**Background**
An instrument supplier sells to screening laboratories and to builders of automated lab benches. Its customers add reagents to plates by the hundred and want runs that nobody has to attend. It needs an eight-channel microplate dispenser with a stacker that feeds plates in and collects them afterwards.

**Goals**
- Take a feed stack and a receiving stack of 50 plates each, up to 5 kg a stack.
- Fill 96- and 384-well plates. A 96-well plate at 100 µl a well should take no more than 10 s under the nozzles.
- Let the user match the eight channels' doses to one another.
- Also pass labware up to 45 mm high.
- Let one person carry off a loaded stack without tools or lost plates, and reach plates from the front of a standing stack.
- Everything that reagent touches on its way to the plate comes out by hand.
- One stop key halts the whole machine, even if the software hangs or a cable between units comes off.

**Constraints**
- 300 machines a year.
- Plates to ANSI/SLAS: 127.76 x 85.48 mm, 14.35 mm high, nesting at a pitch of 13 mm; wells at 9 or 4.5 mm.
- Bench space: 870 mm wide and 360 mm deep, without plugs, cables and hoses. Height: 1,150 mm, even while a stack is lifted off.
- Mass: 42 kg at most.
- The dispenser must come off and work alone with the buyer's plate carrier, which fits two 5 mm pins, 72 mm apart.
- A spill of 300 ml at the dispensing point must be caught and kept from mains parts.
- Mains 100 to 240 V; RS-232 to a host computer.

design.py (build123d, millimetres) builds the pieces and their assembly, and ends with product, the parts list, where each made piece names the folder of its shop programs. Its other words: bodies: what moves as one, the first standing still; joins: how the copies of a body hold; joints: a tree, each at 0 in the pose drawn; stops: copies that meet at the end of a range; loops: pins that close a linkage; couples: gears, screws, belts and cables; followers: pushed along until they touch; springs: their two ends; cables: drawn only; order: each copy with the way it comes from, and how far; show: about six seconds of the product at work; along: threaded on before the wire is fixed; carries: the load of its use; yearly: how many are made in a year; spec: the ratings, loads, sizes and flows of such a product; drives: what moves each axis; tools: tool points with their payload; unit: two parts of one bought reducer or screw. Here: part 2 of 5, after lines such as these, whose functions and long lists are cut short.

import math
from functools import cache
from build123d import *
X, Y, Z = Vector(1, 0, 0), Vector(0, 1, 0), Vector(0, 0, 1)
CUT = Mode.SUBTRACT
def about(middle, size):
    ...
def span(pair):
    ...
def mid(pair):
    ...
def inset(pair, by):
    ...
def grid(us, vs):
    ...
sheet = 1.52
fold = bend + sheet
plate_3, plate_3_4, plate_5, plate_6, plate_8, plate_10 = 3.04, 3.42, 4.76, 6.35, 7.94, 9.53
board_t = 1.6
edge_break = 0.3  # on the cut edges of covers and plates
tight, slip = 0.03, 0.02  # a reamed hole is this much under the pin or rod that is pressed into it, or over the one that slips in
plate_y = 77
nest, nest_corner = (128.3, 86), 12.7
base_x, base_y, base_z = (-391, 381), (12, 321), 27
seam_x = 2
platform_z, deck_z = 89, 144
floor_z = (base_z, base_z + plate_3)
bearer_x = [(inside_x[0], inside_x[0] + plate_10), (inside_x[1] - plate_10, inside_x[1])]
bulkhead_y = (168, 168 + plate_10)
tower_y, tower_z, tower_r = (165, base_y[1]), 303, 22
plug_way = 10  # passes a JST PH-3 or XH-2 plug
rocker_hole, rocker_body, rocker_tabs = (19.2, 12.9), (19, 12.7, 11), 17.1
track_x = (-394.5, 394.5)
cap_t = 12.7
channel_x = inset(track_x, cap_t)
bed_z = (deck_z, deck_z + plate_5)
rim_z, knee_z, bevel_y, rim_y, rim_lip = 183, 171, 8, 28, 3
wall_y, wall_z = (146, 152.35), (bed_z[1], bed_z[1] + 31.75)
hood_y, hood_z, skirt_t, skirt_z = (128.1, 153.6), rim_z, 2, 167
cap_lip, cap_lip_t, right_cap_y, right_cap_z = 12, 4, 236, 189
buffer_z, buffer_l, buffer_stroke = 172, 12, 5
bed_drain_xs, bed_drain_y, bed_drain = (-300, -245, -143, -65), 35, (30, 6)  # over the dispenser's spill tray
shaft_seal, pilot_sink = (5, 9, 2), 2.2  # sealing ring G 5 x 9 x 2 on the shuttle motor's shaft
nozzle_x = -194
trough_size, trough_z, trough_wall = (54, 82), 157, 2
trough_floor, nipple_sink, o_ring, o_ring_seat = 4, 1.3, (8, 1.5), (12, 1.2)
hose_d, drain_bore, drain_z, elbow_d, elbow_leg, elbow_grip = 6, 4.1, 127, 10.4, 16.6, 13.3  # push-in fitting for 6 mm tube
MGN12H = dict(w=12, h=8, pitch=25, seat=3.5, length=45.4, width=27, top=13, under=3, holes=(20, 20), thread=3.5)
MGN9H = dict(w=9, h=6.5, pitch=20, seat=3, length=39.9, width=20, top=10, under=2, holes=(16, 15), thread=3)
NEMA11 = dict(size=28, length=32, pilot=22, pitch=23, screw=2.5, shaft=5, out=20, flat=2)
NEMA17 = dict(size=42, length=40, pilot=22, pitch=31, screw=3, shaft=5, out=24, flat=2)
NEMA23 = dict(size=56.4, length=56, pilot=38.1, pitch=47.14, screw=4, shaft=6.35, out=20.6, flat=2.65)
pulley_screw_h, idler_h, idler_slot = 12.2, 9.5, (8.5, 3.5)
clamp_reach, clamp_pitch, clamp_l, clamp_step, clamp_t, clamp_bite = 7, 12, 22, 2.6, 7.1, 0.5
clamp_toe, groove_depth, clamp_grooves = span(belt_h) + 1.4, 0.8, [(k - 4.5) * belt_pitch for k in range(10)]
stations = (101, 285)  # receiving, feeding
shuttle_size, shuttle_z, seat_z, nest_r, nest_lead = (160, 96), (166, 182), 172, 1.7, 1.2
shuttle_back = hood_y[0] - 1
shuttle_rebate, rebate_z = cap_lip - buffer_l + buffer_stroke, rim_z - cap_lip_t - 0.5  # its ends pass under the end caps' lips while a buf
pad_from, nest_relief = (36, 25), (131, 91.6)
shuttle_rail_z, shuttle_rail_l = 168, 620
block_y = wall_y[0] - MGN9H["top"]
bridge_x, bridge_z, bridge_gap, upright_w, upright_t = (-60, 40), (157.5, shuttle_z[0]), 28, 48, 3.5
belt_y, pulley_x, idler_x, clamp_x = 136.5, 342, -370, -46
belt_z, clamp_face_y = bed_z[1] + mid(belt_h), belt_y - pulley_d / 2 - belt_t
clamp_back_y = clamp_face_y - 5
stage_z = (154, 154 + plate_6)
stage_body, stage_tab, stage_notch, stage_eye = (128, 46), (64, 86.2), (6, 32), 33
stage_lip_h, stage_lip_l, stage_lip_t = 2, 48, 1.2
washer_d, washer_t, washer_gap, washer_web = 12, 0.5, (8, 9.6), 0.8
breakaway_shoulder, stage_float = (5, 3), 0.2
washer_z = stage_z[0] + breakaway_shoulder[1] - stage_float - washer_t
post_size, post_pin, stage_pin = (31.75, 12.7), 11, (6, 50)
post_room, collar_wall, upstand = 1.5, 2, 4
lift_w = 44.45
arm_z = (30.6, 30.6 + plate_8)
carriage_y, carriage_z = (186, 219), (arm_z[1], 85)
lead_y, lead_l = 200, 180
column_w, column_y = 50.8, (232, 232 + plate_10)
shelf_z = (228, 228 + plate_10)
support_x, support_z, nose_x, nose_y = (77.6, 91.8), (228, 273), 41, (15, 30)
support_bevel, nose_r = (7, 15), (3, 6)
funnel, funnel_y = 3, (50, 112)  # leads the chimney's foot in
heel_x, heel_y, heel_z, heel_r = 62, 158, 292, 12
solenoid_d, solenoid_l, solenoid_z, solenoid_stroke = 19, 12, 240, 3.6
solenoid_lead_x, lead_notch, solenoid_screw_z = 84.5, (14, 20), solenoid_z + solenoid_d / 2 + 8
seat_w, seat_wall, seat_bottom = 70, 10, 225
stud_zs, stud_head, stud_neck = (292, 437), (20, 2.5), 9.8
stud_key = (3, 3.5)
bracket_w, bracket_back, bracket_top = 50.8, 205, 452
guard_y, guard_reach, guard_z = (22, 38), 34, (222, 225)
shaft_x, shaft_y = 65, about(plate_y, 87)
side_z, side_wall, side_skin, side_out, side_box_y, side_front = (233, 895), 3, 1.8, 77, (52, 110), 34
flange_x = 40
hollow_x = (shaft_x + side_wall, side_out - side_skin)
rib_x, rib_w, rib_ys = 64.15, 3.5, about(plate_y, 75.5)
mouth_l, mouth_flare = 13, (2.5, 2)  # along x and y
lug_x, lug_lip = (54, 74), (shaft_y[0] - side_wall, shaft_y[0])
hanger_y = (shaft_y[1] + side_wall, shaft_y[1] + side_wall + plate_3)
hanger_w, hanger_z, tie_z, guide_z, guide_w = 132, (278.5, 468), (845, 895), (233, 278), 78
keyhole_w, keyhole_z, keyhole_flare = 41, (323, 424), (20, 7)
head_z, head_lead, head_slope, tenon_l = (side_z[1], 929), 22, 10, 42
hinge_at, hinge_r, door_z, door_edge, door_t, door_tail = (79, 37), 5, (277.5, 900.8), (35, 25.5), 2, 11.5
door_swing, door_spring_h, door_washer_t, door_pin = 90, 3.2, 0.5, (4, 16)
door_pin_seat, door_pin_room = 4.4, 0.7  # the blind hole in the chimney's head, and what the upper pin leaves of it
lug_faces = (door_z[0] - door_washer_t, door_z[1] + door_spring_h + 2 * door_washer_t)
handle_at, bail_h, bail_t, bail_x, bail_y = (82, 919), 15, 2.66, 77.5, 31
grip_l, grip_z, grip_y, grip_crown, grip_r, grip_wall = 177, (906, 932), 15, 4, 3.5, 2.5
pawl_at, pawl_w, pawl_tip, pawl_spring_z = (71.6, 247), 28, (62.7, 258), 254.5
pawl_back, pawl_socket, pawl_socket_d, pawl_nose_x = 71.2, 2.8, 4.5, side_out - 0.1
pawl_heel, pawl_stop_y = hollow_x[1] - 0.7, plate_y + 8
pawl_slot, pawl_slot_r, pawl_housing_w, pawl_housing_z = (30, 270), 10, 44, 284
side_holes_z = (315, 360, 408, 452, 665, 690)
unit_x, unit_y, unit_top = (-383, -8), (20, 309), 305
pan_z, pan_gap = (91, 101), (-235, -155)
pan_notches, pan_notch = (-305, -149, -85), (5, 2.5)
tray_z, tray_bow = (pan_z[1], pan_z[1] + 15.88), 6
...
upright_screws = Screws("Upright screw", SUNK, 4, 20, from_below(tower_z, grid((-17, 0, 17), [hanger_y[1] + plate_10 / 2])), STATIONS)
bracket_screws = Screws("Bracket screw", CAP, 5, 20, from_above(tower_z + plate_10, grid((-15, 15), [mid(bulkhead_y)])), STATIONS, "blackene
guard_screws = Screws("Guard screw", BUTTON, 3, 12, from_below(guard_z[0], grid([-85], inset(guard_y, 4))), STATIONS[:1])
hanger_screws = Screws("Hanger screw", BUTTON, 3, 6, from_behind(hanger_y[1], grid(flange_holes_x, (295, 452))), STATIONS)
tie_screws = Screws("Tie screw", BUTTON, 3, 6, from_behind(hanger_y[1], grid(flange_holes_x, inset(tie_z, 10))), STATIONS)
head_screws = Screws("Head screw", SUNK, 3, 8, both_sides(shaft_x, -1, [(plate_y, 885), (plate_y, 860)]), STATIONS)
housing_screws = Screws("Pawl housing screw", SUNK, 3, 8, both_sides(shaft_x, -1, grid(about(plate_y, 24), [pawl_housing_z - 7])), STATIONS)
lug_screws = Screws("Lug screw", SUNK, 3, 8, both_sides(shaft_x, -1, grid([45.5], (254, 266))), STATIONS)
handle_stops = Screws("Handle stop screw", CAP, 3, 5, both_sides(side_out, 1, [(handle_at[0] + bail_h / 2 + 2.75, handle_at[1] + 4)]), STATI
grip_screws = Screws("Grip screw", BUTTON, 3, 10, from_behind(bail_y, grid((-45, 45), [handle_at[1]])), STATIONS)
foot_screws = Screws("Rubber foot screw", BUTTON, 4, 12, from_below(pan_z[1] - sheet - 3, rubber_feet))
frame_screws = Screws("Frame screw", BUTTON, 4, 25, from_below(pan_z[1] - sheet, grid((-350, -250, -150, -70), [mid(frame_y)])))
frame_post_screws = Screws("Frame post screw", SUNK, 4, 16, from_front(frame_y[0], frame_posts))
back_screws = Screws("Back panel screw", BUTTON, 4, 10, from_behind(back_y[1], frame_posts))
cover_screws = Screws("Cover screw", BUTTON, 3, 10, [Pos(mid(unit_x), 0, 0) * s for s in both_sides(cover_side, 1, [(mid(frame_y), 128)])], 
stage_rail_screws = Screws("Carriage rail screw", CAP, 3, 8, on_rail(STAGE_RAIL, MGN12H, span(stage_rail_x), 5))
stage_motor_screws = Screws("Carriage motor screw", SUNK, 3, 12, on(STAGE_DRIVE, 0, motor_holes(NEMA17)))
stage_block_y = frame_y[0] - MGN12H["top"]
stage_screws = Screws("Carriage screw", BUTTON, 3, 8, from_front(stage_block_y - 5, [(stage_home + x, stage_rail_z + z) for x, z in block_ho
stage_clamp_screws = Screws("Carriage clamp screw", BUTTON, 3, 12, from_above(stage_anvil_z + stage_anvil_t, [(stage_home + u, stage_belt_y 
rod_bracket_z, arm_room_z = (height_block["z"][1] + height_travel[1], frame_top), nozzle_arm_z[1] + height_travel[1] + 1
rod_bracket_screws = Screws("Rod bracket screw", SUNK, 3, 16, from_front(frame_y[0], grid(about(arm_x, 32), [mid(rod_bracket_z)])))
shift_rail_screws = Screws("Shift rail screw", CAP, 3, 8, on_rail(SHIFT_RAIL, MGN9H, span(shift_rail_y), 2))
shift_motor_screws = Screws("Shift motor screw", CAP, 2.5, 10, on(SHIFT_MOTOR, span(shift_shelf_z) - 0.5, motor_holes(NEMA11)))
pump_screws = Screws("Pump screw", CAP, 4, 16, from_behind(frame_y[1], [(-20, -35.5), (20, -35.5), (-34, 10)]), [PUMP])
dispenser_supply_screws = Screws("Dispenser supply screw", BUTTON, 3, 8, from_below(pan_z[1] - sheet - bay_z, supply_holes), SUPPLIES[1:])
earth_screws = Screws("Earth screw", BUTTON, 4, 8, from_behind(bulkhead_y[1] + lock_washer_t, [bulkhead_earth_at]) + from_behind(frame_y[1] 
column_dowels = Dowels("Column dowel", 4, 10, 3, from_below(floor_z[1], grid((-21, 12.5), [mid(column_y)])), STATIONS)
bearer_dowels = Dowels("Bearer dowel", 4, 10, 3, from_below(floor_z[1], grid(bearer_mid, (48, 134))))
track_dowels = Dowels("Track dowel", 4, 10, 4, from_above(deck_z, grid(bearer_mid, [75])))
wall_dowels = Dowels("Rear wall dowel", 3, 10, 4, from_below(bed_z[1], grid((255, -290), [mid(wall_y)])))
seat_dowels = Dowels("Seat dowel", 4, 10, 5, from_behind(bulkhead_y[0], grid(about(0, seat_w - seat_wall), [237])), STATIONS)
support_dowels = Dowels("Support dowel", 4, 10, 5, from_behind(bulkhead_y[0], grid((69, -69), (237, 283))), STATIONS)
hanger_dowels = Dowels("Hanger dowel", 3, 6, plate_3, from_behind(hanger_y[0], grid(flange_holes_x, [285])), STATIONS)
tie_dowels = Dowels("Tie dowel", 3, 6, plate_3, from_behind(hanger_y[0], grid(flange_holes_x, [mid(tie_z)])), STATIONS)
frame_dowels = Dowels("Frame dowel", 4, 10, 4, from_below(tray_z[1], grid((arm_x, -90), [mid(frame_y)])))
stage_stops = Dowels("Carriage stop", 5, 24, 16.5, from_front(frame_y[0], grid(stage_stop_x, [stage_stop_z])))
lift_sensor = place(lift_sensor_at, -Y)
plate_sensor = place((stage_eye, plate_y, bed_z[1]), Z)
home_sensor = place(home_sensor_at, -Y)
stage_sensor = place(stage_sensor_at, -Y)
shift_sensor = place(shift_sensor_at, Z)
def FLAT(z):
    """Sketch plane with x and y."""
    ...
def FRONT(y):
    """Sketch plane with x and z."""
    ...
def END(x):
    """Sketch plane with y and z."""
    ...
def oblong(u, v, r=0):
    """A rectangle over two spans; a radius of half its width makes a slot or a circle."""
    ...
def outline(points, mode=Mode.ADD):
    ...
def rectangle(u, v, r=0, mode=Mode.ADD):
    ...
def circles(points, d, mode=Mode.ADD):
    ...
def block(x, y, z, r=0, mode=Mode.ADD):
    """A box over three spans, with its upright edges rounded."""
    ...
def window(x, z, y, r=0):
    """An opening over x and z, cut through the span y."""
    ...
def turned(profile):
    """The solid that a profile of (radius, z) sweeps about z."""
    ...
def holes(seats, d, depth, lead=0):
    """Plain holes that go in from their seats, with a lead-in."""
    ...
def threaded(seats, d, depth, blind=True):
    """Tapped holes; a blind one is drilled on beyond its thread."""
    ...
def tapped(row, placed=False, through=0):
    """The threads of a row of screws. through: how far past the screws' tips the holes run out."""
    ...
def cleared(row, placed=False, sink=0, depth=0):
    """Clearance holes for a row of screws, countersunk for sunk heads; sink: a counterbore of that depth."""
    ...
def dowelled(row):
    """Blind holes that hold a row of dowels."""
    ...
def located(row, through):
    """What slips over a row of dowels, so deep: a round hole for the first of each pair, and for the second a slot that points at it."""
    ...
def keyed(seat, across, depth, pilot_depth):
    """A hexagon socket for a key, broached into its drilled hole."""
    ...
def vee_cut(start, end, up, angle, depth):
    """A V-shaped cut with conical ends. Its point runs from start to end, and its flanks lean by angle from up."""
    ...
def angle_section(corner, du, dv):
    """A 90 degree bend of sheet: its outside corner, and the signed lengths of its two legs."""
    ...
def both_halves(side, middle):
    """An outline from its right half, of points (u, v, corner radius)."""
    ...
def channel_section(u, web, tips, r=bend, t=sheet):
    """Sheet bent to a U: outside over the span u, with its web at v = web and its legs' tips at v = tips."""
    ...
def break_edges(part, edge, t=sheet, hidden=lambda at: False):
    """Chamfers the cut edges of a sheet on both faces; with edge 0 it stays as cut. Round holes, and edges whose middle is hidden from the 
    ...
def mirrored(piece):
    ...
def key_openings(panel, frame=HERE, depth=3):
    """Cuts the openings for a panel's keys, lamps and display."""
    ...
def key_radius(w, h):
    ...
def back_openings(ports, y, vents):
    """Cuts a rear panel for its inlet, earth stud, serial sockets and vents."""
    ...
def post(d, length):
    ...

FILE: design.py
def make_track_bearer():
    y, z = (base_y[0] + 4, bulkhead_y[0]), (floor_z[1], deck_z)
    with BuildPart() as part:
        with BuildSketch(END(bearer_x[0][0])):
            rectangle(y, z)
            rectangle(inset(y, 22), inset(z, 22), 10, CUT)
        extrude(amount=plate_10)
        for row in (bearer_screws, bearer_ties, bed_screws):
            tapped(row)
        threaded(from_side(bearer_x[0][0], -1, front_cover_holes), 3, plate_10, blind=False)
        dowelled(bearer_dowels)
        dowelled(track_dowels)
    return part.part


# ---------------------------------------------------------------- track and shuttle


post_opening = [size + 2 * post_room for size in post_size]


def make_track_bed():
    """A spill runs off by its slots into the dispenser's tray. Over the stacker its openings have collars or a seal."""
    x, back = inset(track_x, rim_lip + 0.2), tower_y[0] - 0.5
    with BuildPart() as part:
        with BuildSketch(FLAT(deck_z)):
            outline([(x[0], rim_lip, 3), (x[1], rim_lip, 3), (x[1], back, 3), (seam_x, back, 1), (seam_x, wall_y[1]), (x[0], wall_y[1], 1)])
            for station in stations:
                rectangle(about(station, post_opening[0] + 2 * collar_wall + 0.6), about(plate_y, post_opening[1] + 2 * collar_wall + 0.6), 3.8, CUT)
            for drain in bed_drain_xs:
                rectangle(about(drain, bed_drain[0]), about(bed_drain_y, bed_drain[1]), bed_drain[1] / 2, CUT)
            rectangle(about(idler_x, idler_slot[0]), about(belt_y, idler_slot[1]), idler_slot[1] / 2, CUT)  # the idler slides here to tension the belt
        extrude(amount=plate_5)
        holes(from_below(deck_z, [(pulley_x, belt_y)]), NEMA17["pilot"] + 0.3, pilot_sink)
        holes(from_below(deck_z, [(pulley_x, belt_y)]), shaft_seal[1] - tight, plate_5)
        for row in (bed_screws, rim_screws, wall_screws, cap_screws, shuttle_motor_screws):
            cleared(row)
        threaded([station * plate_sensor for station in STATIONS], 5, plate_5, blind=False)
        threaded(from_above(bed_z[1], [(nozzle_x, plate_y)]), 8, plate_5, blind=False)
        located(track_dowels, plate_5)
        located(wall_dowels, plate_5)
    return part.part


def make_lift_collar():
    """An upstand round a lift post, bedded in silicone. The stage overhangs it all round."""
    x, y = about(0, post_opening[0]), about(plate_y, post_opening[1])
    with BuildPart() as part:
        block(inset(x, -collar_wall), inset(y, -collar_wall), (deck_z + 0.5, bed_z[1]), 3.5)
        block(inset(x, -2.5 * collar_wall), inset(y, -2.5 * collar_wall), (bed_z[1], bed_z[1] + upstand), 6.5)
        block(x, y, (deck_z, bed_z[1] + upstand), post_room, CUT)
    return part.part


def make_front_rail():
    skin, sole = 3, 6
    with BuildPart() as part:
        with BuildSketch(END(channel_x[0])):
            outline([(0, deck_z, 0.8), (rim_lip, deck_z), (rim_lip, bed_z[1]), (rim_y, bed_z[1]), (rim_y, rim_z, 1), (bevel_y, rim_z, 1.5), (0, knee_z, 1.5)])
            outline([(skin, bed_z[1] + sole, 2), (rim_y - skin, bed_z[1] + sole, 2), (rim_y - skin, rim_z - skin, 2), (bevel_y + 1.6, rim_z - skin, 2), (skin, knee_z - 1, 2)], CUT)
        extrude(amount=span(channel_x))
        tapped(rim_screws, through=4)
    return part.part


def make_rear_wall():
    with BuildPart() as part:
        block(channel_x, wall_y, wall_z)
        tapped(wall_screws)
        tapped(hood_screws)
        tapped(shuttle_rail_screws, through=4)
        threaded([home_sensor], 5, sensor_l, blind=False)
        dowelled(wall_dowels)
    return part.part


def make_hood():
    front, back = hood_y
    with BuildPart() as part:
        with BuildSketch(END(channel_x[0])):
            outline([(front, skirt_z, 0.5), (front + skirt_t, skirt_z, 0.5), (front + skirt_t, wall_z[1], 0.5), (back, wall_z[1], 0.5), (back, hood_z, 0.5), (front, hood_z, 1.5)])
        extrude(amount=span(channel_x))
        cleared(hood_screws)
    return part.part


def end_cap(rear):
    """rear: its outline behind the channel, from the bottom up."""
    with BuildPart() as part:
        with BuildSketch(END(channel_x[1])):
            outline([(0, deck_z, 0.8), *rear, (bevel_y, rim_z, 1.5), (0, knee_z, 1.5)])
        extrude(amount=cap_t)
        block((channel_x[1] - cap_lip, channel_x[1]), (rim_y + 0.3, hood_y[0] - 0.3), (rim_z - cap_lip_t, rim_z))
        block((0, track_x[1] - rim_lip), (rim_lip - 0.2, tower_y[0] + 2), bed_z, 2.5, CUT)
        tapped(cap_screws)
        threaded(from_side(channel_x[1], -1, [(plate_y, buffer_z)]), 3, 7.2)
    return part.part


def make_right_end_cap():
    return end_cap([(right_cap_y, deck_z, 2), (right_cap_y, right_cap_z, 3), (tower_y[0], right_cap_z, 3), (tower_y[0] - 8, rim_z, 7)])


def make_left_end_cap():
    return mirrored(end_cap([(hood_y[1], deck_z, 1), (hood_y[1], rim_z, 1)]))


def quartered(corner):
    """An outline about the plate's middle, from its rear right quarter of points (x, y, corner radius)."""
    half = corner + [(-u, v, r) for u, v, r in corner[::-1]]
    return [(u, plate_y + v, r) for u, v, r in half] + [(-u, plate_y - v, r) for u, v, r in half]


def make_shuttle():
    """Its nest holds a plate by the corners only, and is relieved between them. The rising stage passes it by 1.5, and the parked one by 2.9."""
    (a, b), (c, d) = (v / 2 for v in nest), (v / 2 for v in nest_relief)
    upright_y = (block_y - upright_t, block_y)
    with BuildPart() as part:
        block(about(0, shuttle_size[0]), (plate_y - shuttle_size[1] / 2, shuttle_back), shuttle_z, 3)
        with BuildSketch(FLAT(seat_z)):
            outline(quartered([(c, b - nest_corner - 4, 6), (a, b - nest_corner, 6), (a, b, nest_r), (a - nest_corner, b, 4), (a - nest_corner - 6, d, 6)]))
        extrude(amount=shuttle_z[1] - seat_z, mode=CUT)
        chamfer(part.faces().sort_by(Axis.Z)[-1].inner_wires()[0].edges(), nest_lead)
        for end in about(0, shuttle_size[0]):
            block(about(end, 2 * shuttle_rebate), (0, block_y), (rebate_z, shuttle_z[1]), mode=CUT)
        with BuildSketch(FLAT(shuttle_z[0])):  # the lift stage rises between the four corner pads
            outline(quartered([(c, pad_from[1], 3.5), (*pad_from, 6), (pad_from[0], d, 3.5)]))
        extrude(amount=seat_z - shuttle_z[0], mode=CUT)
        with BuildSketch(FLAT(bridge_z[0])):  # passes under the hood's skirt; its right end is the home sensor's flag
            outline([(bridge_x[0], clamp_back_y), (bridge_x[1], clamp_back_y), (bridge_x[1], block_y), (-upright_w / 2, block_y), (-upright_w / 2 - 6, upright_y[0]), (bridge_x[0], upright_y[0])])
            rectangle(about(0, bridge_gap), (plate_y, upright_y[0]), 3.5, CUT)
        extrude(amount=span(bridge_z))
        block(about(0, upright_w), upright_y, (bridge_z[0], wall_z[1] - 0.7))
        block(about(clamp_x, clamp_l), (clamp_back_y, clamp_face_y), (belt_z - 3.7, bridge_z[0]))
        cleared(shuttle_screws)
        holes(from_front(0, grid(about(0, MGN9H["holes"][0]), [shuttle_rail_z + MGN9H["holes"][1] / 2])), 6.2, shuttle_back)  # a driver reaches the upper screws here
        cleared(shuttle_clamp_screws)
    return part.part


def make_belt_clamp():
    """Its grooved toe takes the teeth of both ends of a belt."""
    toe = clamp_toe / 2
    with BuildPart() as part:
        with BuildSketch(END(-clamp_l / 2)):
            outline([(-toe, 0), (toe, 0), (toe, clamp_step), (clamp_reach + 3.5, clamp_step), (clamp_reach + 3.5, clamp_t), (-toe, clamp_t)])
        extrude(amount=clamp_l)
        with BuildSketch(FRONT(0)):
            for x in clamp_grooves:
                outline([(x - groove_depth, 0), (x + groove_depth, 0), (x, groove_depth)])
        extrude(amount=toe, both=True, mode=CUT)
        threaded(from_above(clamp_t, clamp_holes), 3, clamp_t, blind=False)
    return part.part


def make_trough():
    x, y = about(0, trough_size[0]), about(0, trough_size[1])
    height = trough_z - bed_z[1]
    with BuildPart() as part:
        block(x, y, (0, height), 3)
        block(inset(x, trough_wall), inset(y, trough_wall), (trough_floor, height), 3.5, CUT)
        for d, depth in ((14.5, nipple_sink), (o_ring_seat[0], nipple_sink + o_ring_seat[1]), (8.2, trough_floor)):
            holes(from_above(trough_floor, [(0, 0)]), d, depth)
    return part.part


nipple_head, nipple_key = (14, 1.2), (4, 5)


def make_drain_nipple():
    """A hexagon key in its mouth screws the trough to the track over an O-ring; its spigot takes the drain's elbow."""
    (d, t), bore, r = nipple_head, drain_bore / 2, hose_d / 2
    with BuildPart() as part:
        with BuildSketch(Plane.XZ):
            outline([(bore, t), (d / 2, t), (d / 2, 0), (3.1, 0), (3.1, -2), (4, -2), (4, -6.5), (r, -7.5), (r, -20.5), (r - 0.5, -21), (bore, -21)])
        revolve()
        hex_socket(nipple_key[0], t, nipple_key[1])
    return part.part


# ---------------------------------------------------------------- lifts


def make_lift_column():
    with BuildPart() as part:
        block(about(0, column_w), column_y, (floor_z[1], shelf_z[0]))
        tapped(column_screws)
        tapped(shelf_screws)
        tapped(lift_rail_screws, through=6)
        threaded([lift_sensor], 5, 25, blind=False)
        dowelled(column_dowels)
    return part.part


def make_motor_shelf():
    with BuildPart() as part:
        block(about(0, column_w), (bulkhead_y[1], column_y[1]), shelf_z)
        holes(from_above(shelf_z[1], [(0, lead_y)]), NEMA17["pilot"] + 0.1, plate_10, 0.5)
        cleared(lift_motor_screws, sink=1)
        cleared(shelf_screws)
        tapped(shelf_ties)
    return part.part


def make_lift_carriage():
    with BuildPart() as part:
        block(about(0, lift_w), carriage_y, carriage_z, 2)
        holes(from_above(carriage_z[1], [(0, lead_y)]), 10.3, span(carriage_z), 0.5)
        cleared(carriage_screws, sink=11)
        tapped(nut_screws)
        tapped(lift_arm_screws)
    return part.part


def make_lift_arm():
    front, nose, half = plate_y - 12, post_size[0] / 2 + 2, lift_w / 2
    with BuildPart() as part:
        with BuildSketch(FLAT(arm_z[0])):
            outline([(-nose, front, 4), (nose, front, 4), (half, bulkhead_y[0]), (half, carriage_y[1], 2), (-half, carriage_y[1], 2), (-half, bulkhead_y[0])])
            circles([(0, lead_y)], 11, CUT)
        extrude(amount=plate_8)
        cleared(lift_arm_screws)
        cleared(lift_post_screws)
    return part.part


stage_pins = grid(about(0, 2 * post_pin), [plate_y])


def make_lift_post():
    """Both its ends are faced. The stage's two pins slide 43 deep in it: they take a load on the stage's edge, and let the stage tilt by 0.13 degrees."""
    with BuildPart() as part:
        block(about(0, post_size[0]), about(plate_y, post_size[1]), (arm_z[1], stage_z[0]))
        tapped(lift_post_screws)
        threaded(from_above(stage_z[0], [(0, plate_y)]), 4, 9.5)
        holes(from_above(stage_z[0], stage_pins), stage_pin[0] + 0.1, stage_pin[1] - plate_6 + 1.35, 0.5)
    return part.part


def make_lift_stage():
    """It bears a plate's rim at both ends and on both sides, where two lips keep the plate in line with the chimney."""
    (a, b), (c, d) = (v / 2 for v in stage_body), (v / 2 for v in stage_tab)
    top, centre = stage_z[1], from_above(stage_z[1], [(0, plate_y)])
    with BuildPart() as part:
        with BuildSketch(FLAT(stage_z[0])):
            outline(quartered([(a - stage_notch[0], stage_notch[1] / 2, 3.5), (a, stage_notch[1] / 2, 1), (a, b, 2), (c, b, 8), (c, d - 1, 2), (stage_lip_l / 2 + 1, d + stage_lip_t, 4)]))
        extrude(amount=plate_6)
        with BuildSketch(END(-stage_lip_l / 2)):
            for side in SIDES:
                outline([(plate_y + side * y, *z) for y, *z in [(d, top), (d + stage_lip_t, top), (d + stage_lip_t, top + stage_lip_h), (d, top + stage_lip_h, 1)]])
        extrude(amount=stage_lip_l)
        holes(centre, washer_d + 0.4, top - washer_z)
        holes(centre, washer_gap[1], plate_6)  # passes the screw's head once the washer has broken
        holes(from_above(top, grid(about(0, 2 * stage_eye), [plate_y])), 5.2, plate_6)
        holes(from_below(stage_z[0], stage_pins), stage_pin[0] - tight, plate_6, 0.3)
    return part.part


def make_breakaway_washer():
    """The screw's head stands 0.2 over its inner ring and the stage lies under its outer one, so that only a pull straight up loads it.

    The two webs then part at 2 x 0.8 x 0.5 x 60 MPa = 48 N, and the post goes down alone.
    """
    with BuildPart() as part:
        with BuildSketch():
            Circle(washer_d / 2)
            Circle(washer_gap[1] / 2, mode=CUT)
            Circle(washer_gap[0] / 2)
            Rectangle(mid((washer_gap[1], washer_d)), washer_web)
            Circle(breakaway_shoulder[0] / 2 + 0.1, mode=CUT)
        extrude(amount=washer_t)
    return part.part


# ---------------------------------------------------------------- chimney supports


funnel_track = [(support_x[0] - 0.5, y, support_z[1] - funnel - 0.5) for y in funnel_y]


@cache
def support():
    """A solenoid's plug goes ahead of it through the pocket and the way to the back; its leads then lie in the notch."""
    inner, outer = support_x
    back, bottom, top = bulkhead_y[0], *support_z
    with BuildPart() as part:
        with BuildSketch(FLAT(bottom)):
            outline([(nose_x, nose_y[0], 4), (outer, nose_y[0], 1), (outer, back), (heel_x, back), (heel_x, heel_y), (inner, heel_y), (inner, nose_y[1]), (nose_x, nose_y[1], 2)])
        extrude(amount=span(support_z))
        with BuildSketch(FRONT(0)):
            outline([(nose_x, bottom, nose_r[0]), (outer + 1, bottom), (outer + 1, top), (nose_x, top, nose_r[1])])
        extrude(amount=back + 1, dir=Y, mode=Mode.INTERSECT)
        with BuildSketch(FRONT(heel_y)):
            outline([(heel_x, top), (outer, top), (outer, heel_z, heel_r), (heel_x, heel_z, 3)])
        extrude(amount=back - heel_y, dir=Y)
        with BuildSketch(END(nose_x)):
            outline([(nose_y[0], top - support_bevel[1]), (nose_y[0] + support_bevel[0], top), (nose_y[0], top)])
        extrude(amount=outer - nose_x, mode=CUT)
        with BuildSketch(END(nose_x)):
            outline([(nose_y[1], top - funnel), (nose_y[1], top), (nose_y[1] - funnel, top)])
        extrude(amount=inner - nose_x, mode=CUT)
        vee_cut(*funnel_track, Z, 45, funnel + 1)
        with BuildSketch(END(inner)) as pocket:
            circles([(plate_y, solenoid_z)], solenoid_d + 0.1)
            rectangle((plate_y - lead_notch[0] / 2, plate_y + lead_notch[1]), about(solenoid_z, lead_notch[0]), lead_notch[0] / 2)
            fillet([v for v in pocket.vertices() if plate_y < v.X < plate_y + solenoid_d / 2], 3)
        extrude(amount=solenoid_l, mode=CUT)
        holes(from_behind(back, [(solenoid_lead_x, solenoid_z)]), plug_way, back - plate_y - 5)
        holes(from_above(top, [(solenoid_lead_x, plate_y)]), CLEARANCE[4], top - solenoid_screw_z)
        tapped(solenoid_screws, through=2)
        tapped(support_screws)
        dowelled(support_dowels)
    return part.part


def make_right_support():
    return support()


def make_left_support():
    with BuildPart() as part:
        add(mirrored(support()))
        tapped(guard_screws)
    return part.part


def make_plate_guard():
    """A finger at the mouth of the supports that stops labware which is too tall. It ends under the support, 13 clear of a rising plate."""
    edge = -support_x[1]
    with BuildPart() as part:
        with BuildSketch(FRONT(guard_y[0])):
            outline([(edge - guard_reach, guard_z[0], 1), (-support_x[0], guard_z[0]), (-support_x[0], support_z[0]), (edge - 3.5, support_z[0], 3), (edge - 3.5, support_z[0] + 6),
                     (edge - 12, support_z[0] + 6), (edge - 12, guard_z[1], 2.5), (edge - guard_reach, guard_z[1], 1)])
        extrude(amount=span(guard_y), dir=Y)
        holes(from_front(guard_y[0], [(edge - 7.8, support_z[0] + 2)]), 3.2, span(guard_y))
        cleared(guard_screws)
    return part.part


def make_chimney_seat():
    x, y = about(0, seat_w), (hanger_y[1], bulkhead_y[0])
    with BuildPart() as part:
        block(x, y, (seat_bottom, tower_z))
        block((-seat_w, seat_w), (tower_y[0] - 0.5, y[1]), (tower_z - sheet - 0.5, tower_z), mode=CUT)
        block(inset(x, seat_wall), (y[0] + seat_wall, y[1]), (seat_bottom, tower_z), mode=CUT)
        tapped(seat_screws)
        tapped(guide_screws)
        threaded(from_front(y[0], [(0, stud_zs[0])]), 6, seat_wall, blind=False)
        dowelled(seat_dowels)
    return part.part


def make_plate_guide():
    with BuildPart() as part:
        with BuildSketch(FRONT(hanger_y[0])):
            rectangle(about(0, guide_w), guide_z, 1.5)
        extrude(amount=plate_3, dir=Y)
        cleared(guide_screws)
    return part.part


def make_bracket_foot():
    with BuildPart() as part:
        with BuildSketch(FLAT(tower_z)):
            outline([(-bracket_w / 2, hanger_y[1]), (bracket_w / 2, hanger_y[1]), (bracket_w / 2, bracket_back, 8), (-bracket_w / 2, bracket_back, 8)])
        extrude(amount=plate_10)
        cleared(upright_screws)
        cleared(bracket_screws)
    return part.part


def make_bracket_upright():
    half, foot = bracket_w / 2, tower_z + plate_10
    with BuildPart() as part:
        with BuildSketch(FRONT(hanger_y[1])):
            outline([(-half, foot), (half, foot), (half, bracket_top, 12), (-half, bracket_top, 12)])
        extrude(amount=plate_10, dir=Y)
        tapped(upright_screws)
        threaded(from_front(hanger_y[1], [(0, stud_zs[1])]), 6, plate_10, blind=False)
    return part.part


def make_hanging_stud():
    """A hexagon key in its threaded end draws it home from behind."""
    neck, r = plate_3 + 0.3, stud_head[0] / 2
    with BuildPart() as part:
        with BuildSketch(Plane.XZ):
            outline([(0, neck + stud_head[1]), (r - 0.6, neck + stud_head[1]), (r, neck + stud_head[1] - 0.6), (r, neck), (stud_neck / 2, neck), (stud_neck / 2, 0),
                     (2.3, 0), (2.3, -2), (3, -2), (3, -8.3), (2.3, -9), (0, -9)])
        revolve()
        keyed(place((0, 0, -9), -Z, X), *stud_key, 5)
    return part.part


# ---------------------------------------------------------------- chimneys

plug_x = inset(hollow_x, 0.1)


@cache
def chimney_side():
    """Its ribs are milled, and dowels set them 128.3 from the other side's. Its mouth flares to take a rising plate, and its top is faced for the head."""
    wall = hollow_x[0]
    with BuildPart() as part:
        with BuildSketch(FLAT(side_z[0])):
            outline([(shaft_x, side_front, 0.5), (wall, side_front, 0.5), (wall, side_box_y[0], 0.5), (side_out, side_box_y[0], 1.5), (side_out, side_box_y[1], 1.5), (wall, side_box_y[1], 1),
                     (wall, hanger_y[0], 1.5), (flange_x, hanger_y[0], 0.5), (flange_x, shaft_y[1], 1), (shaft_x, shaft_y[1], 0.5)])
            rectangle(hollow_x, inset(side_box_y, 2), 0.5, CUT)
            for y in rib_ys:
                rectangle((rib_x, shaft_x + 1), about(y, rib_w))
        extrude(amount=span(side_z))
        for z, (dx, dy) in ((side_z[0], mouth_flare), (side_z[0] + mouth_l, (0, 0))):
            with BuildSketch(FLAT(z)):
                rectangle((0, rib_x + dx), (0, shaft_y[1] + dy))
        loft(ruled=True, mode=CUT)
        with BuildSketch(END(shaft_x)):
            rectangle(about(plate_y, pawl_slot[0]), (0, pawl_slot[1]), pawl_slot_r)
        extrude(amount=side_wall, mode=CUT)
        holes(from_side(side_out, 1, [(plate_y, solenoid_z)]), 5.5, side_skin)
        holes(from_side(shaft_x, -1, grid([plate_y], side_holes_z)), 3.2, side_wall)
        for row in (head_screws, housing_screws, lug_screws):
            cleared(row, depth=side_wall)
        tapped(hanger_screws, through=1)
        tapped(tie_screws, through=1)
        dowelled(hanger_dowels)
        dowelled(tie_dowels)
    return part.part


def make_right_chimney_side():
    return chimney_side()


def make_left_chimney_side():
    return mirrored(chimney_side())

@cache
def chimney_head():
    """Plugs the top of a side: it leads the plates in, and carries the door's upper pin and the handle."""
    hx, hy = hinge_at
    lug_z, front = (lug_faces[1], handle_at[1] - bail_h / 2), hy - 4.5
    (bottom, top), tenon_y = head_z, about(plate_y, 30)
    with BuildPart() as part:
        with BuildSketch(END(rib_x)):
            outline([(front, lug_z[0]), (side_box_y[0], lug_z[0], 2.5), (side_box_y[0], bottom), (tenon_y[0], bottom, 3.5), (tenon_y[0], bottom - tenon_l, 3), (tenon_y[1], bottom - tenon_l, 3),
                     (tenon_y[1], bottom, 3.5), (hanger_y[0], bottom), (hanger_y[0], top, 2), (front, top, 4)])
        extrude(amount=side_out - rib_x)
        with BuildSketch(FRONT(0)):
            outline([(rib_x, top - head_lead), (rib_x + head_lead * math.tan(math.radians(head_slope)), top), (rib_x, top)])
            rectangle((rib_x, plug_x[0]), (0, bottom))
            rectangle((plug_x[1], side_out), (0, bottom))
        extrude(amount=hanger_y[0], dir=Y, mode=CUT)
        block((side_out, hx + hinge_r), (front, hy + 9), lug_z)
        holes(from_below(lug_z[0], [hinge_at]), 4.1, door_pin_seat, 0.3)
        tapped(head_screws, through=3)
        tapped(handle_stops, through=8)
        threaded(from_side(side_out, 1, [handle_at]), 4, side_out - rib_x, blind=False)
    return part.part


def make_right_chimney_head():
    return chimney_head()


def make_left_chimney_head():
    return mirrored(chimney_head())


@cache
def door_lug():
    """Carries the door's lower pin. Its lip stands before the lowest plate, which a carried chimney so keeps."""
    hx, (front, back) = hinge_at[0], lug_lip
    ear_z, lip_top = (support_z[1] + 0.5, lug_faces[0]), lug_faces[0] - 0.5
    with BuildPart() as part:
        with BuildSketch(END(lug_x[0])):
            outline([(front, side_z[0]), (back - mouth_flare[1], side_z[0]), (back, side_z[0] + mouth_l), (back, lip_top), (front, lip_top)])
        extrude(amount=hollow_x[0] - lug_x[0])
        block((hollow_x[0], lug_x[1]), (front, side_box_y[0] - 1), (side_z[0], ear_z[0]))
        with BuildSketch(FLAT(ear_z[0])):
            outline([(hollow_x[0], front), (hx + 4.5, front, 4), (hx + 4.5, side_box_y[0] - 1, 4), (hollow_x[0], side_box_y[0] - 1)])
        extrude(amount=span(ear_z))
        holes(from_above(ear_z[1], [hinge_at]), 4.1, span(ear_z), 0.3)
        tapped(lug_screws, through=3)
    return part.part


def make_right_door_lug():
    return door_lug()


def make_left_door_lug():
    return mirrored(door_lug())


def make_door():
    """About its hinge, with z = 0 at half height, so that it serves either side.

    Both ends are faced, and run on bronze washers. Its disc springs press with 140 N at 3.2, and with 110 to 165 N when the parts stray by 0.25.
    """
    edge = Vector(*door_edge) - Vector(*hinge_at)
    meets, belly = Vector(0, -hinge_r).rotate(Axis.Z, 18), Vector(-20, -9.7)
    back = Vector(0, door_t)
    tail = math.degrees(math.asin((hinge_at[0] - hollow_x[0] - door_t / 2) / door_tail))
    with BuildPart() as part:
        with BuildSketch(FLAT(-span(door_z) / 2)):
            with BuildLine():
                ThreePointArc(edge, belly, meets)
                Line(meets, meets + back)
                ThreePointArc(meets + back, belly + back, edge + back)
                Line(edge + back, edge)
            make_face()
            Circle(hinge_r)
            with Locations(Rot(0, 0, tail) * Pos(door_tail / 2, 0)):  # meets the side when the door is open
                SlotCenterToCenter(door_tail, door_t)
            rectangle(about(-21, door_t), (-9, shaft_y[0] - hinge_at[1]), 0.5)  # guides the plates
            rectangle(about(shaft_x + side_wall / 2 - hinge_at[0], door_t), (-7.8, side_front - hinge_at[1]), 0.5)  # meets the side when it is shut
            Circle(1.9, mode=CUT)
        extrude(amount=span(door_z))
        holes([place((0, 0, way * span(door_z) / 2), Z * way) for way in SIDES], door_pin[0] - tight, door_pin[1] - 2.9)
    return part.part


def make_hanger_plate():
    """Its keyhole hangs the chimney on the two studs."""
    neck = stud_neck + 0.4
    with BuildPart() as part:
        with BuildSketch(FRONT(hanger_y[0])):
            rectangle(about(0, hanger_w), hanger_z, 2)
            rectangle(about(0, keyhole_w), keyhole_z, 9, CUT)
            rectangle(about(0, neck), (mid(keyhole_z), stud_zs[1] + stud_neck / 2), neck / 2, CUT)
            rectangle(about(0, neck), (0, stud_zs[0] + neck / 2 + 1), neck / 2, CUT)
            for z in (hanger_z[0], keyhole_z[1]):
                outline(both_halves([(keyhole_flare[0] / 2, z, 0), (neck / 2, z + keyhole_flare[1], 0)], 0), CUT)
        extrude(amount=plate_3, dir=Y)
        cleared(hanger_screws)
        holes([seat * Rot(180, 0, 0) for seat in hanger_dowels.seats], hanger_dowels.d + slip, plate_3, 0.3)
    return part.part


def make_chimney_tie():
    with BuildPart() as part:
        with BuildSketch(FRONT(hanger_y[0])):
            rectangle(about(0, hanger_w), tie_z, 2)
        extrude(amount=plate_3, dir=Y)
        cleared(tie_screws)
        holes([seat * Rot(180, 0, 0) for seat in tie_dowels.seats], tie_dowels.d + slip, plate_3, 0.3)
    return part.part


def make_pawl_housing():
    with BuildPart() as part:
        with BuildSketch(END(plug_x[0])):
            rectangle(about(plate_y, pawl_housing_w), (side_z[0], pawl_housing_z), 2)
            rectangle(about(plate_y, pawl_w + 0.3), (0, pawl_tip[1] + 6), 2.5, CUT)
        extrude(amount=span(plug_x))
        holes(from_front(plate_y - pawl_housing_w / 2, [pawl_at]), 3 - tight, pawl_housing_w, 0.3)
        tapped(housing_screws, through=3)
    return part.part


def make_pawl():
    """The stack presses the stop screw in its tail on the side's outer wall. In the finished chimney the two screws are set on a gauge, and locked, so that
    the tips stand 125.4 apart: clear of the body of the plate below, and 0.53 under the flange of the shortest plate that lies against the far ribs.

    A rising plate swings it clear, and so does the solenoid, on a set screw that stands through that wall.
    """
    (px, pz), (tx, tz) = pawl_at, pawl_tip
    with BuildPart() as part:
        with BuildSketch(FRONT(plate_y - pawl_w / 2)):
            outline([(tx, tz), (pawl_back, tz, 1), (pawl_back, pz + 4.6, 6), (pawl_heel, pz + 2, 2), (pawl_heel, pz - 11, 1), (px - 0.5, pz - 11, 1), (px - 3.4, pz - 1, 10), (tx, tz - 1.2, 1)])
        extrude(amount=pawl_w, dir=Y)
        holes(from_front(plate_y - pawl_w / 2, [pawl_at]), 3.1, pawl_w, 0.3)
        holes(from_side(pawl_back + 1, 1, [(plate_y, pawl_spring_z)]), pawl_socket_d, pawl_socket + 1)
        threaded(from_side(pawl_heel, 1, grid((plate_y, pawl_stop_y), [solenoid_z])), 3, 6, blind=False)
    return part.part


pawl_spring = dict(wire=0.3, outer=4, active_coils=7, free_length=12.5, fitted_length=hollow_x[1] - pawl_back + pawl_socket)  # 1.1 N shut, 1.7 N open
button_spring = dict(wire=0.6, outer=7, active_coils=4, free_length=12, fitted_length=span(button_spring_y))
counter_spring = dict(wire=0.6, outer=10, active_coils=54, free_length=225, fitted_length=height_block["z"][0] - tray_z[1])


def coil(spring):
    with BuildPart() as part:
        with BuildSketch():
            Circle(spring["outer"] / 2)
            Circle(spring["outer"] / 2 - spring["wire"], mode=CUT)
        extrude(amount=spring["fitted_length"])
    return part.part


def make_pawl_spring():
    return coil(pawl_spring)


def make_handle_bail():
    y, z = handle_at
    with BuildPart() as part:
        with BuildSketch(FLAT(z - bail_h / 2)):
            outline(channel_section(about(0, 2 * (bail_x + bail_t)), bail_y - bail_t, y + bail_h, bail_t, bail_t))
        extrude(amount=bail_h)
        with BuildSketch(END(0)):
            rectangle((0, y + bail_h / 2), about(z, bail_h), bail_h / 2)
        extrude(amount=grip_l, both=True, mode=Mode.INTERSECT)
        holes(both_sides(bail_x + bail_t, 1, [handle_at]), 6.2, bail_t)
        cleared(grip_screws)
    return part.part


def grip_skin(wall=0.0):
    """The grip as a solid, or with a wall the room in it."""
    radius = (grip_l**2 / 4 + grip_crown**2) / (2 * grip_crown)
    with BuildPart() as part:
        with BuildSketch(FRONT(bail_y)):
            rectangle(inset(about(0, grip_l), wall), inset(grip_z, wall), grip_r + 1 - wall)
        extrude(amount=bail_y - grip_y + 1, taper=1)
        with BuildSketch(FLAT(grip_z[0] - 1)):
            circles([(0, grip_y + radius)], 2 * (radius - wall))
        extrude(amount=span(grip_z) + 2, mode=Mode.INTERSECT)
        fillet(part.faces().sort_by(SortBy.AREA).filter_by(GeomType.CYLINDER)[-1].edges(), grip_r - wall)
    return part.part


def grip_moulding():
    with BuildPart() as part:
        add(grip_skin())
        add(grip_skin(grip_wall), mode=CUT)
        reach = bail_y - bail_t - grip_y - grip_wall
        add([seat * turned([(0, -bail_t), (3.5, -bail_t), (3.7, -bail_t - reach), (0, -bail_t - reach)]) for seat in grip_screws.seats])
        add([seat * turned([(0, 0), (1.2, 0), (1.1, -bail_t - 9.6), (0, -bail_t - 9.6)]) for seat in grip_screws.seats], mode=CUT)
    return part.part


def make_handle_grip():
    with BuildPart() as part:
        add(grip_moulding())
        tapped(grip_screws)
    return part.part


# ---------------------------------------------------------------- dispenser body


def make_dispenser_pan():
    x, y, (bottom, top) = inset(unit_x, fold), inset(unit_y, fold), pan_z
    with BuildPart() as part:
        block(x, y, (top - sheet, top))
        with BuildSketch(FRONT(y[0] + 1)):
            outline(channel_section(unit_x, top, bottom))
        extrude(amount=span(y) - 2, dir=Y)
        with BuildSketch(END(x[0] + 1)):
            outline(angle_section((unit_y[1], top), -fold - 1, bottom - top))
        extrude(amount=span(x) - 2)
        for run in ((x[0] + 1, pan_gap[0]), (pan_gap[1], x[1] - 1)):
            with BuildSketch(END(run[0])):
                outline(angle_section((unit_y[0], top), fold + 1, bottom - top))
            extrude(amount=span(run))
        for u in pan_notches:
            window(about(u, pan_notch[0]), (bottom, bottom + pan_notch[1]), (unit_y[0], unit_y[0] + sheet))
        for row in (foot_screws, frame_screws, dispenser_supply_screws):
            cleared(row, placed=True)
        holes(on(CONTROLLERS[1], 0, controller_holes), 4, 8)
        holes(from_above(top, [pan_earth_at]), 4, sheet)
    return part.part


def make_spill_tray(edge=edge_break):
    (left, right), (front, back), top = unit_x, unit_y, tray_z[1]
    with BuildPart() as part:
        with BuildSketch(FLAT(tray_z[0])) as plan:
            with BuildLine():
                ThreePointArc((left, front), (mid(unit_x), front - tray_bow), (right, front))
                Polyline((right, front), (right, back), (left, back), (left, front))
            make_face()
            fillet(plan.vertices(), 3)
        extrude(amount=span(tray_z))
        break_edges(part, edge, span(tray_z))
        block(inset(unit_x, basin_rim), basin_y, (top - basin_depth, top), basin_r, CUT)
        block(bay_x, bay_y, (bay_z, top), 10, CUT)
        holes(from_above(top, grid(rod_xs, [rod_y])), rod_d - tight, span(tray_z), 0.5)
        threaded(on(CONTROLLERS[1], 0, controller_holes), 3, bay_z - tray_z[0], blind=False)
        holes(from_above(bay_z, [pan_earth_at]), CLEARANCE[4], bay_z - tray_z[0])
        tapped(foot_screws)
        cleared(frame_screws)
        located(frame_dowels, frame_dowels.proud + 1)
        cleared(dispenser_supply_screws, placed=True)
    return part.part


def make_frame():
    """Its foot is milled square, and dowelled to the tray that holds the guide rods."""
    left, right = about(mid(unit_x), 2 * frame_half)
    px, pz = pump_at
    motor = about(px, NEMA23["size"] + 1)
    with BuildPart() as part:
        with BuildSketch(FRONT(frame_y[0])):
            outline([(left, tray_z[1]), (right, tray_z[1]), (right, frame_step[1], 4), (*frame_step, 4), (frame_step[0], frame_top, 2), (left, frame_top, 4)])
            rectangle(motor, (pz - NEMA23["size"] / 2 - 0.5, 2 * frame_top), 2, CUT)
            rectangle(about(arm_x, frame_slot_w), (height_stop_z[0] + height_travel[0], arm_room_z), 0.5, CUT)
            circles([(stage_pulley_x, stage_belt_z)], NEMA17["pilot"] + 0.3, CUT)
            rectangle(about(stage_idler_x, idler_slot[0]), about(stage_belt_z, idler_slot[1]), idler_slot[1] / 2, CUT)  # the idler slides here to tension the belt
            rectangle(about(px, plug_way), (pz + pump_flange_z + 1, pz), plug_way / 2, CUT)  # for the index sensor's lead
        extrude(amount=plate_8, dir=Y)
        tapped(frame_screws)
        dowelled(frame_dowels)
        holes(stage_stops.seats, stage_stops.d - tight, plate_8, 0.3)
        tapped(cover_screws)
        tapped(stage_rail_screws, through=6)
        tapped(earth_screws, through=3)
        for row in (frame_post_screws, stage_motor_screws, rod_bracket_screws, pump_screws):
            cleared(row, placed=True)
        threaded([stage_sensor], 5, 25, blind=False)
    return part.part


def make_frame_post():
    return post(9.525, back_y[0] - frame_y[1])


def make_back_panel(edge=edge_break):
    x, top = inset(unit_x, cover_wall + 0.4), unit_top - cover_wall - 0.4
    with BuildPart() as part:
        with BuildSketch(FRONT(back_y[0])):
            outline([(x[0], tray_z[1] + 0.3, 1), (x[1], tray_z[1] + 0.3, 1), (x[1], top, cover_r - cover_wall), (x[0], top, cover_r - cover_wall)])
            rectangle(about(dispenser_ports["switch"][0], rocker_hole[0]), about(dispenser_ports["switch"][1], rocker_hole[1]), mode=CUT)
        extrude(amount=sheet, dir=Y)
        back_openings(dispenser_ports, back_y[1], [(-335, 268, 32), (-240, 150, 12)])
        cleared(back_screws)
        break_edges(part, edge)
    return part.part


def cover_skin(wall=0.0, past=0.0):
    """The cover as a solid, or with a wall the room in it, which is open under the lip. It tapers to the front, the way it leaves its mould."""
    back, front, low = unit_y[1] + past, lip[0] - 10, tray_z[1] - 20
    shift = -facing * wall
    centre = Edge.make_three_point_arc(crease, scoop, lip).arc_center
    radius = (Vector(*scoop) - centre).length + wall
    top, way = Vector((brow + shift).Y, (brow + shift).Z), Vector(downhill.Y, downhill.Z)
    along = (centre - top).dot(way)
    nose = top + way * (along - math.sqrt(radius**2 - (top + way * along - centre).length ** 2))
    edge = Vector(lip[0] + wall, centre.Y - math.sqrt(radius**2 - (lip[0] + wall - centre.X) ** 2))
    under = [(lip[0] + wall, lip_z), (lip[0] - past, lip_z), (lip[0] - past, low)] if wall else [*chin, (chin[1][0], low)]
    with BuildPart() as part:
        for y in (back, front):
            less = wall + (unit_y[1] - y) * cover_slope
            with BuildSketch(FRONT(y)):
                rectangle(inset(unit_x, less), (low - 20, unit_top - less), cover_r - wall)
        loft(ruled=True)
        with BuildSketch(END(unit_x[0] - 1)):
            with BuildLine():
                ThreePointArc(nose, centre + Vector(radius, 0), edge)
                Polyline(edge, *under, (back, low), (back, (top - way * 10).Y), top - way * 10, nose)
            make_face()
        extrude(amount=span(unit_x) + 2, mode=Mode.INTERSECT)
        if wall:
            fillet(part.edges().filter_by(Axis.X).filter_by_position(Axis.Z, lip_z + 1, crease[1] + wall), cover_fillet)
            fillet(part.edges().sort_by_distance(brow + X * mid(unit_x))[0], cover_fillet)  # behind the brow, and on down both sides
        else:
            fillet([e for e in part.edges().filter_by(Axis.X) if e.center().Y < brow_y + 1 and e.center().Z > lip[1] - 1], 2)
            split(bisect_by=FLAT(tray_z[1]))
    return part.part


def drawn_forward(face_at, u, v, r, frame, reach=45):
    """An opening that widens by its draft from a frame in the cover's wall to the front. Its upper edge rises by the cover's tip as well."""
    grow, rise = (reach * math.tan(math.radians(angle)) for angle in (opening_draft, opening_draft + cover_tip))
    near = frame * Pos(0, 0, face_at) * oblong(u, v, r)
    far = frame * Pos(0, 0, face_at) * oblong(inset(u, -grow), (v[0] - grow, v[1] + rise / Plane(frame).y_dir.Z), r + grow)
    return Solid.make_loft([near.outer_wire(), (Pos(0, -reach, 0) * far).outer_wire()], True)


def cover_openings():
    upright = FRONT(frame_y[0]).location
    w, h = dispenser_keys["film"]
    return [drawn_forward(0, *pump_window, 1, upright), drawn_forward(0, about(arm_x, slot_w), slot_z, 1, upright),
            drawn_forward(-sheet, about(0, w + 1.4), about(0, h + 1.6), 3, KEYPAD, 20),
            drawn_forward(-sheet - 3, about(0, panel_board[0] + 3), about(1, panel_board[1] + 4), 2, KEYPAD, 20)]


def keypad_seat():
    """Thickens the wall behind the keypad's recess."""
    w, h = dispenser_keys["film"]
    return drawn_forward(-sheet - keypad_ledge, about(0, w + 5), about(0.5, h + 5), 4, KEYPAD, 3.5)


def cover_moulding():
    with BuildPart() as part:
        add(cover_skin())
        add(cover_skin(cover_wall, 1), mode=CUT)
        add(keypad_seat())
        add(cover_openings(), mode=CUT)
    return part.part


def make_dispenser_cover():
    with BuildPart() as part:
        add(cover_moulding())
        cleared(cover_screws)
    return part.part


def make_scale_holder():
    with BuildPart() as part:
        block(about(0, scale_w), about(0, span(scale_run)), (0, 2), 1)
    return part.part


scale_face, scale_edge, scale_ticks = (11, span(scale_run) - 6), 4.5, [(k * 2 - 38, 6 if k % 5 == 0 else 3) for k in range(39)]


def make_height_scale():
    with BuildPart() as part:
        block(about(0, scale_face[0]), about(0, scale_face[1]), (0, 1), 0.5)
        with BuildSketch(FLAT(1)):
            for v, length in scale_ticks:
                rectangle((scale_edge - length, scale_edge), about(v, 0.15))
        extrude(amount=-0.3, mode=CUT)
    return part.part


# ---------------------------------------------------------------- key panels


def key_film(panel):
    with BuildPart() as part:
        block(about(0, panel["film"][0]), about(0, panel["film"][1]), (0, film_t), 2.5)
        key_openings(panel)
    return part.part


def key_mat(panel):
    """Soft keys, each on a thin web, in a sheet that lies behind the panel; a rocker is two keys in one opening.

    The board presses the sheet's sleeves, which stand on the standoffs, against the panel.
    """
    back, keys = -sheet - mat_t, panel["keys"] + panel["rockers"]
    (web_w, web_t), (bore, outer) = key_web, (d / 2 for d in mat_sleeve)
    posts = [(u, v) for u, v in panel["posts"] if panel["mat"][0][0] < u]
    u, v, w, h = panel["display"]
    with BuildPart() as part:
        with BuildSketch(FLAT(back)):
            rectangle(*panel["mat"], 2)
            rectangle(about(u, w + 1), about(v + 5, h + 11), 1, CUT)
            circles(panel["lamps"], 3.4, CUT)
            circles(posts, 2 * bore, CUT)
        extrude(amount=mat_t)
        with BuildSketch(FLAT(back + web_t)):
            for u, v, w, h in keys:
                rectangle(about(u, w + 2 * web_w), about(v, h + 2 * web_w), key_radius(w, h) + web_w)
        extrude(amount=mat_t, mode=CUT)
        with BuildSketch(FLAT(back + web_t)):
            for u, v, w, h in keys:
                rectangle(about(u, w), about(v, h), key_radius(w, h))
            for u, v, w, h in panel["rockers"]:
                rectangle(about(u, w if h > w else 1.2), about(v, 1.2 if h > w else h), mode=CUT)
        extrude(amount=film_t + key_proud - back - web_t, taper=1)
        sleeve = turned([(bore, back), (outer, back), (outer - 0.1, -panel_gap), (bore + 0.1, -panel_gap)])
        add([Pos(u, v) * sleeve for u, v in posts])
    return part.part


def panel_pcb(panel):
    with BuildPart() as part:
        block(about(0, panel_board[0]), about(0, panel_board[1]), (0, board_t))
        holes(from_above(board_t, panel["posts"]), 3.2, board_t)
    return part.part


def make_keypad_plate():
    with BuildPart() as part:
        block(about(0, dispenser_keys["film"][0]), about(0, dispenser_keys["film"][1]), (-sheet, 0), 2.5)
        key_openings(dispenser_keys)
        holes(from_above(0, dispenser_keys["posts"]), 4.2, sheet)
    return part.part


def make_keypad_film():
    return key_film(dispenser_keys)


def make_keypad_mat():
    return key_mat(dispenser_keys)


def make_keypad_board():
    return panel_pcb(dispenser_keys)


def make_panel_film():
    return key_film(stacker_keys)


def make_panel_mat():
    return key_mat(stacker_keys)


def make_panel_board():
    return panel_pcb(stacker_keys)


def make_controller_board():
    with BuildPart() as part:
        block(about(0, controller_size[0]), about(0, controller_size[1]), (0, board_t))
        holes(from_above(board_t, controller_holes), 3.2, board_t)
    return part.part


# ---------------------------------------------------------------- dispenser carriage and nozzle arm

stage_posts = grid(about(stage_home, 2 * stage_post_x), [stage_post_z])


def make_stage_carriage():
    """Takes the stand-alone plate stage on its two posts; the clamp draws the belt up against its overhang."""
    front, back, neck = stage_block_y - stage_plate_t, frame_y[0] - 1, about(stage_home, clamp_l)
    anvil, step, under = stage_anvil_z, stage_toe_z - clamp_step, stage_toe_z - clamp_t - 0.6
    top, toe, heel = anvil + stage_anvil_t, stage_belt_y - clamp_toe / 2 - 0.3, stage_belt_y - clamp_reach - 3.8
    (left, right), (low, high) = about(stage_home, stage_plate_w), about(stage_rail_z, MGN12H["width"] + 1)
    with BuildPart() as part:
        with BuildSketch(FRONT(front)):
            outline([(left, low, 2), (right, low, 2), (right, high, 2), (neck[1], high, 6), (neck[1], top), (neck[0], top), (neck[0], high, 6), (left, high, 2)])
        extrude(amount=stage_plate_t, dir=Y)
        with BuildSketch(END(neck[0])):
            outline([(stage_block_y, step), (toe, step), (toe, anvil), (back, anvil), (back, top), (stage_block_y, top)])
        extrude(amount=clamp_l)
        block(neck, (heel, stage_block_y), (under, step), mode=CUT)
        cleared(stage_screws, sink=1)
        cleared(stage_clamp_screws)
        holes(from_front(front, stage_posts), 5 - tight, stage_plate_t, 0.3)
    return part.part


bar_screws = from_above(bar_z[0], grid([arm_x], bar_screws_y))


def make_height_carriage():
    """It runs on the rods alone, 1 clear of the frame."""
    y, z = height_block["y"], height_block["z"]
    with BuildPart() as part:
        block(about(arm_x, height_block["w"]), y, z, 3)
        block(about(arm_x, bar_head_w + 2), y, (bar_z[0], z[1]), mode=CUT)
        with BuildSketch(FLAT(shift_shelf_z[0])):
            side = [(shift_shelf_w / 2 + 10, y[1] - 5, 0), (shift_shelf_w / 2 + 10, y[1], 0), (shift_shelf_w / 2, y[1], 7), (shift_shelf_w / 2, shelf_y, 2)]
            outline(both_halves(side, arm_x))
        extrude(amount=span(shift_shelf_z))
        block(about(arm_x, bar_w), (frame_y[0] + 1, y[0]), height_stop_z)  # meets the end of the frame's slot
        holes(from_above(z[1], grid(rod_xs, [rod_y])), bush_seat, span(z), 0.5)
        threaded(bar_screws, 3, 7.5)
        holes(from_below(shift_shelf_z[0], [(arm_x, shift_motor_y)]), NEMA11["pilot"] + 0.1, span(shift_shelf_z), 0.4)
        threaded([shift_sensor], 5, 20, blind=False)
        tapped(shift_rail_screws, through=6)
        cleared(shift_motor_screws, sink=0.5)
    return part.part


def make_rod_bracket():
    with BuildPart() as part:
        block(about(arm_x, height_block["w"]), (frame_y[1], rod_y + 8), rod_bracket_z, 1)
        block(about(arm_x, tail_w + 2), (frame_y[1], rod_y + 8), (rod_bracket_z[0], arm_room_z), mode=CUT)
        holes(from_below(rod_bracket_z[0], grid(rod_xs, [rod_y])), rod_d + slip, span(rod_bracket_z), 0.5)
        tapped(rod_bracket_screws)
    return part.part


def make_counter_spring():
    """One on each guide rod. Together they give 5 to 9 N against the unclamped nozzle arm's weight of 7.6 N."""
    return coil(counter_spring)


def make_clamp_bar():
    """Its shoulders bear on the back of the frame. It floats on the carriage under two wave washers, so that clamping doesn't load the rods."""
    stem, head = bar_w / 2, bar_head_w / 2
    with BuildPart() as part:
        with BuildSketch(FLAT(bar_z[0])):
            outline(both_halves([(stem, bar_y[0], 3), (stem, frame_y[1], 0.5), (head, frame_y[1], 0.5), (head, bar_y[1], 2)], arm_x))
            for y in bar_screws_y:
                rectangle(about(arm_x, 4.3), about(y, 4.3 + 2 * bar_float), 2.15, CUT)
        extrude(amount=span(bar_z))
        threaded(from_above(bar_z[1], [(arm_x, knob_y)]), 4, span(bar_z), blind=False)
    return part.part


def make_clamp_jaw():
    """Its countersink lies ahead of the knob's axis, so that the knob's cone drives its shoulders against the front of the frame."""
    stem, head, (eye, mouth) = bar_w / 2, bar_head_w / 2, jaw_eye
    front, back = frame_y[0] - jaw_head_l, frame_y[0]
    with BuildPart() as part:
        with BuildSketch(FLAT(jaw_z[0])):
            outline(both_halves([(stem, bar_y[0], 3), (stem, front, 0.5), (head, front, 1), (head, back, 0.5), (stem, back, 0.5), (stem, frame_y[1] - 2, 1)], arm_x))
        extrude(amount=span(jaw_z))
        holes(from_above(jaw_z[1], [(arm_x, knob_y - jaw_offset)]), eye, span(jaw_z), (mouth - eye) / 2)
    return part.part


knob_apex_z = jaw_z[1] - jaw_eye[1] / 2 + jaw_offset
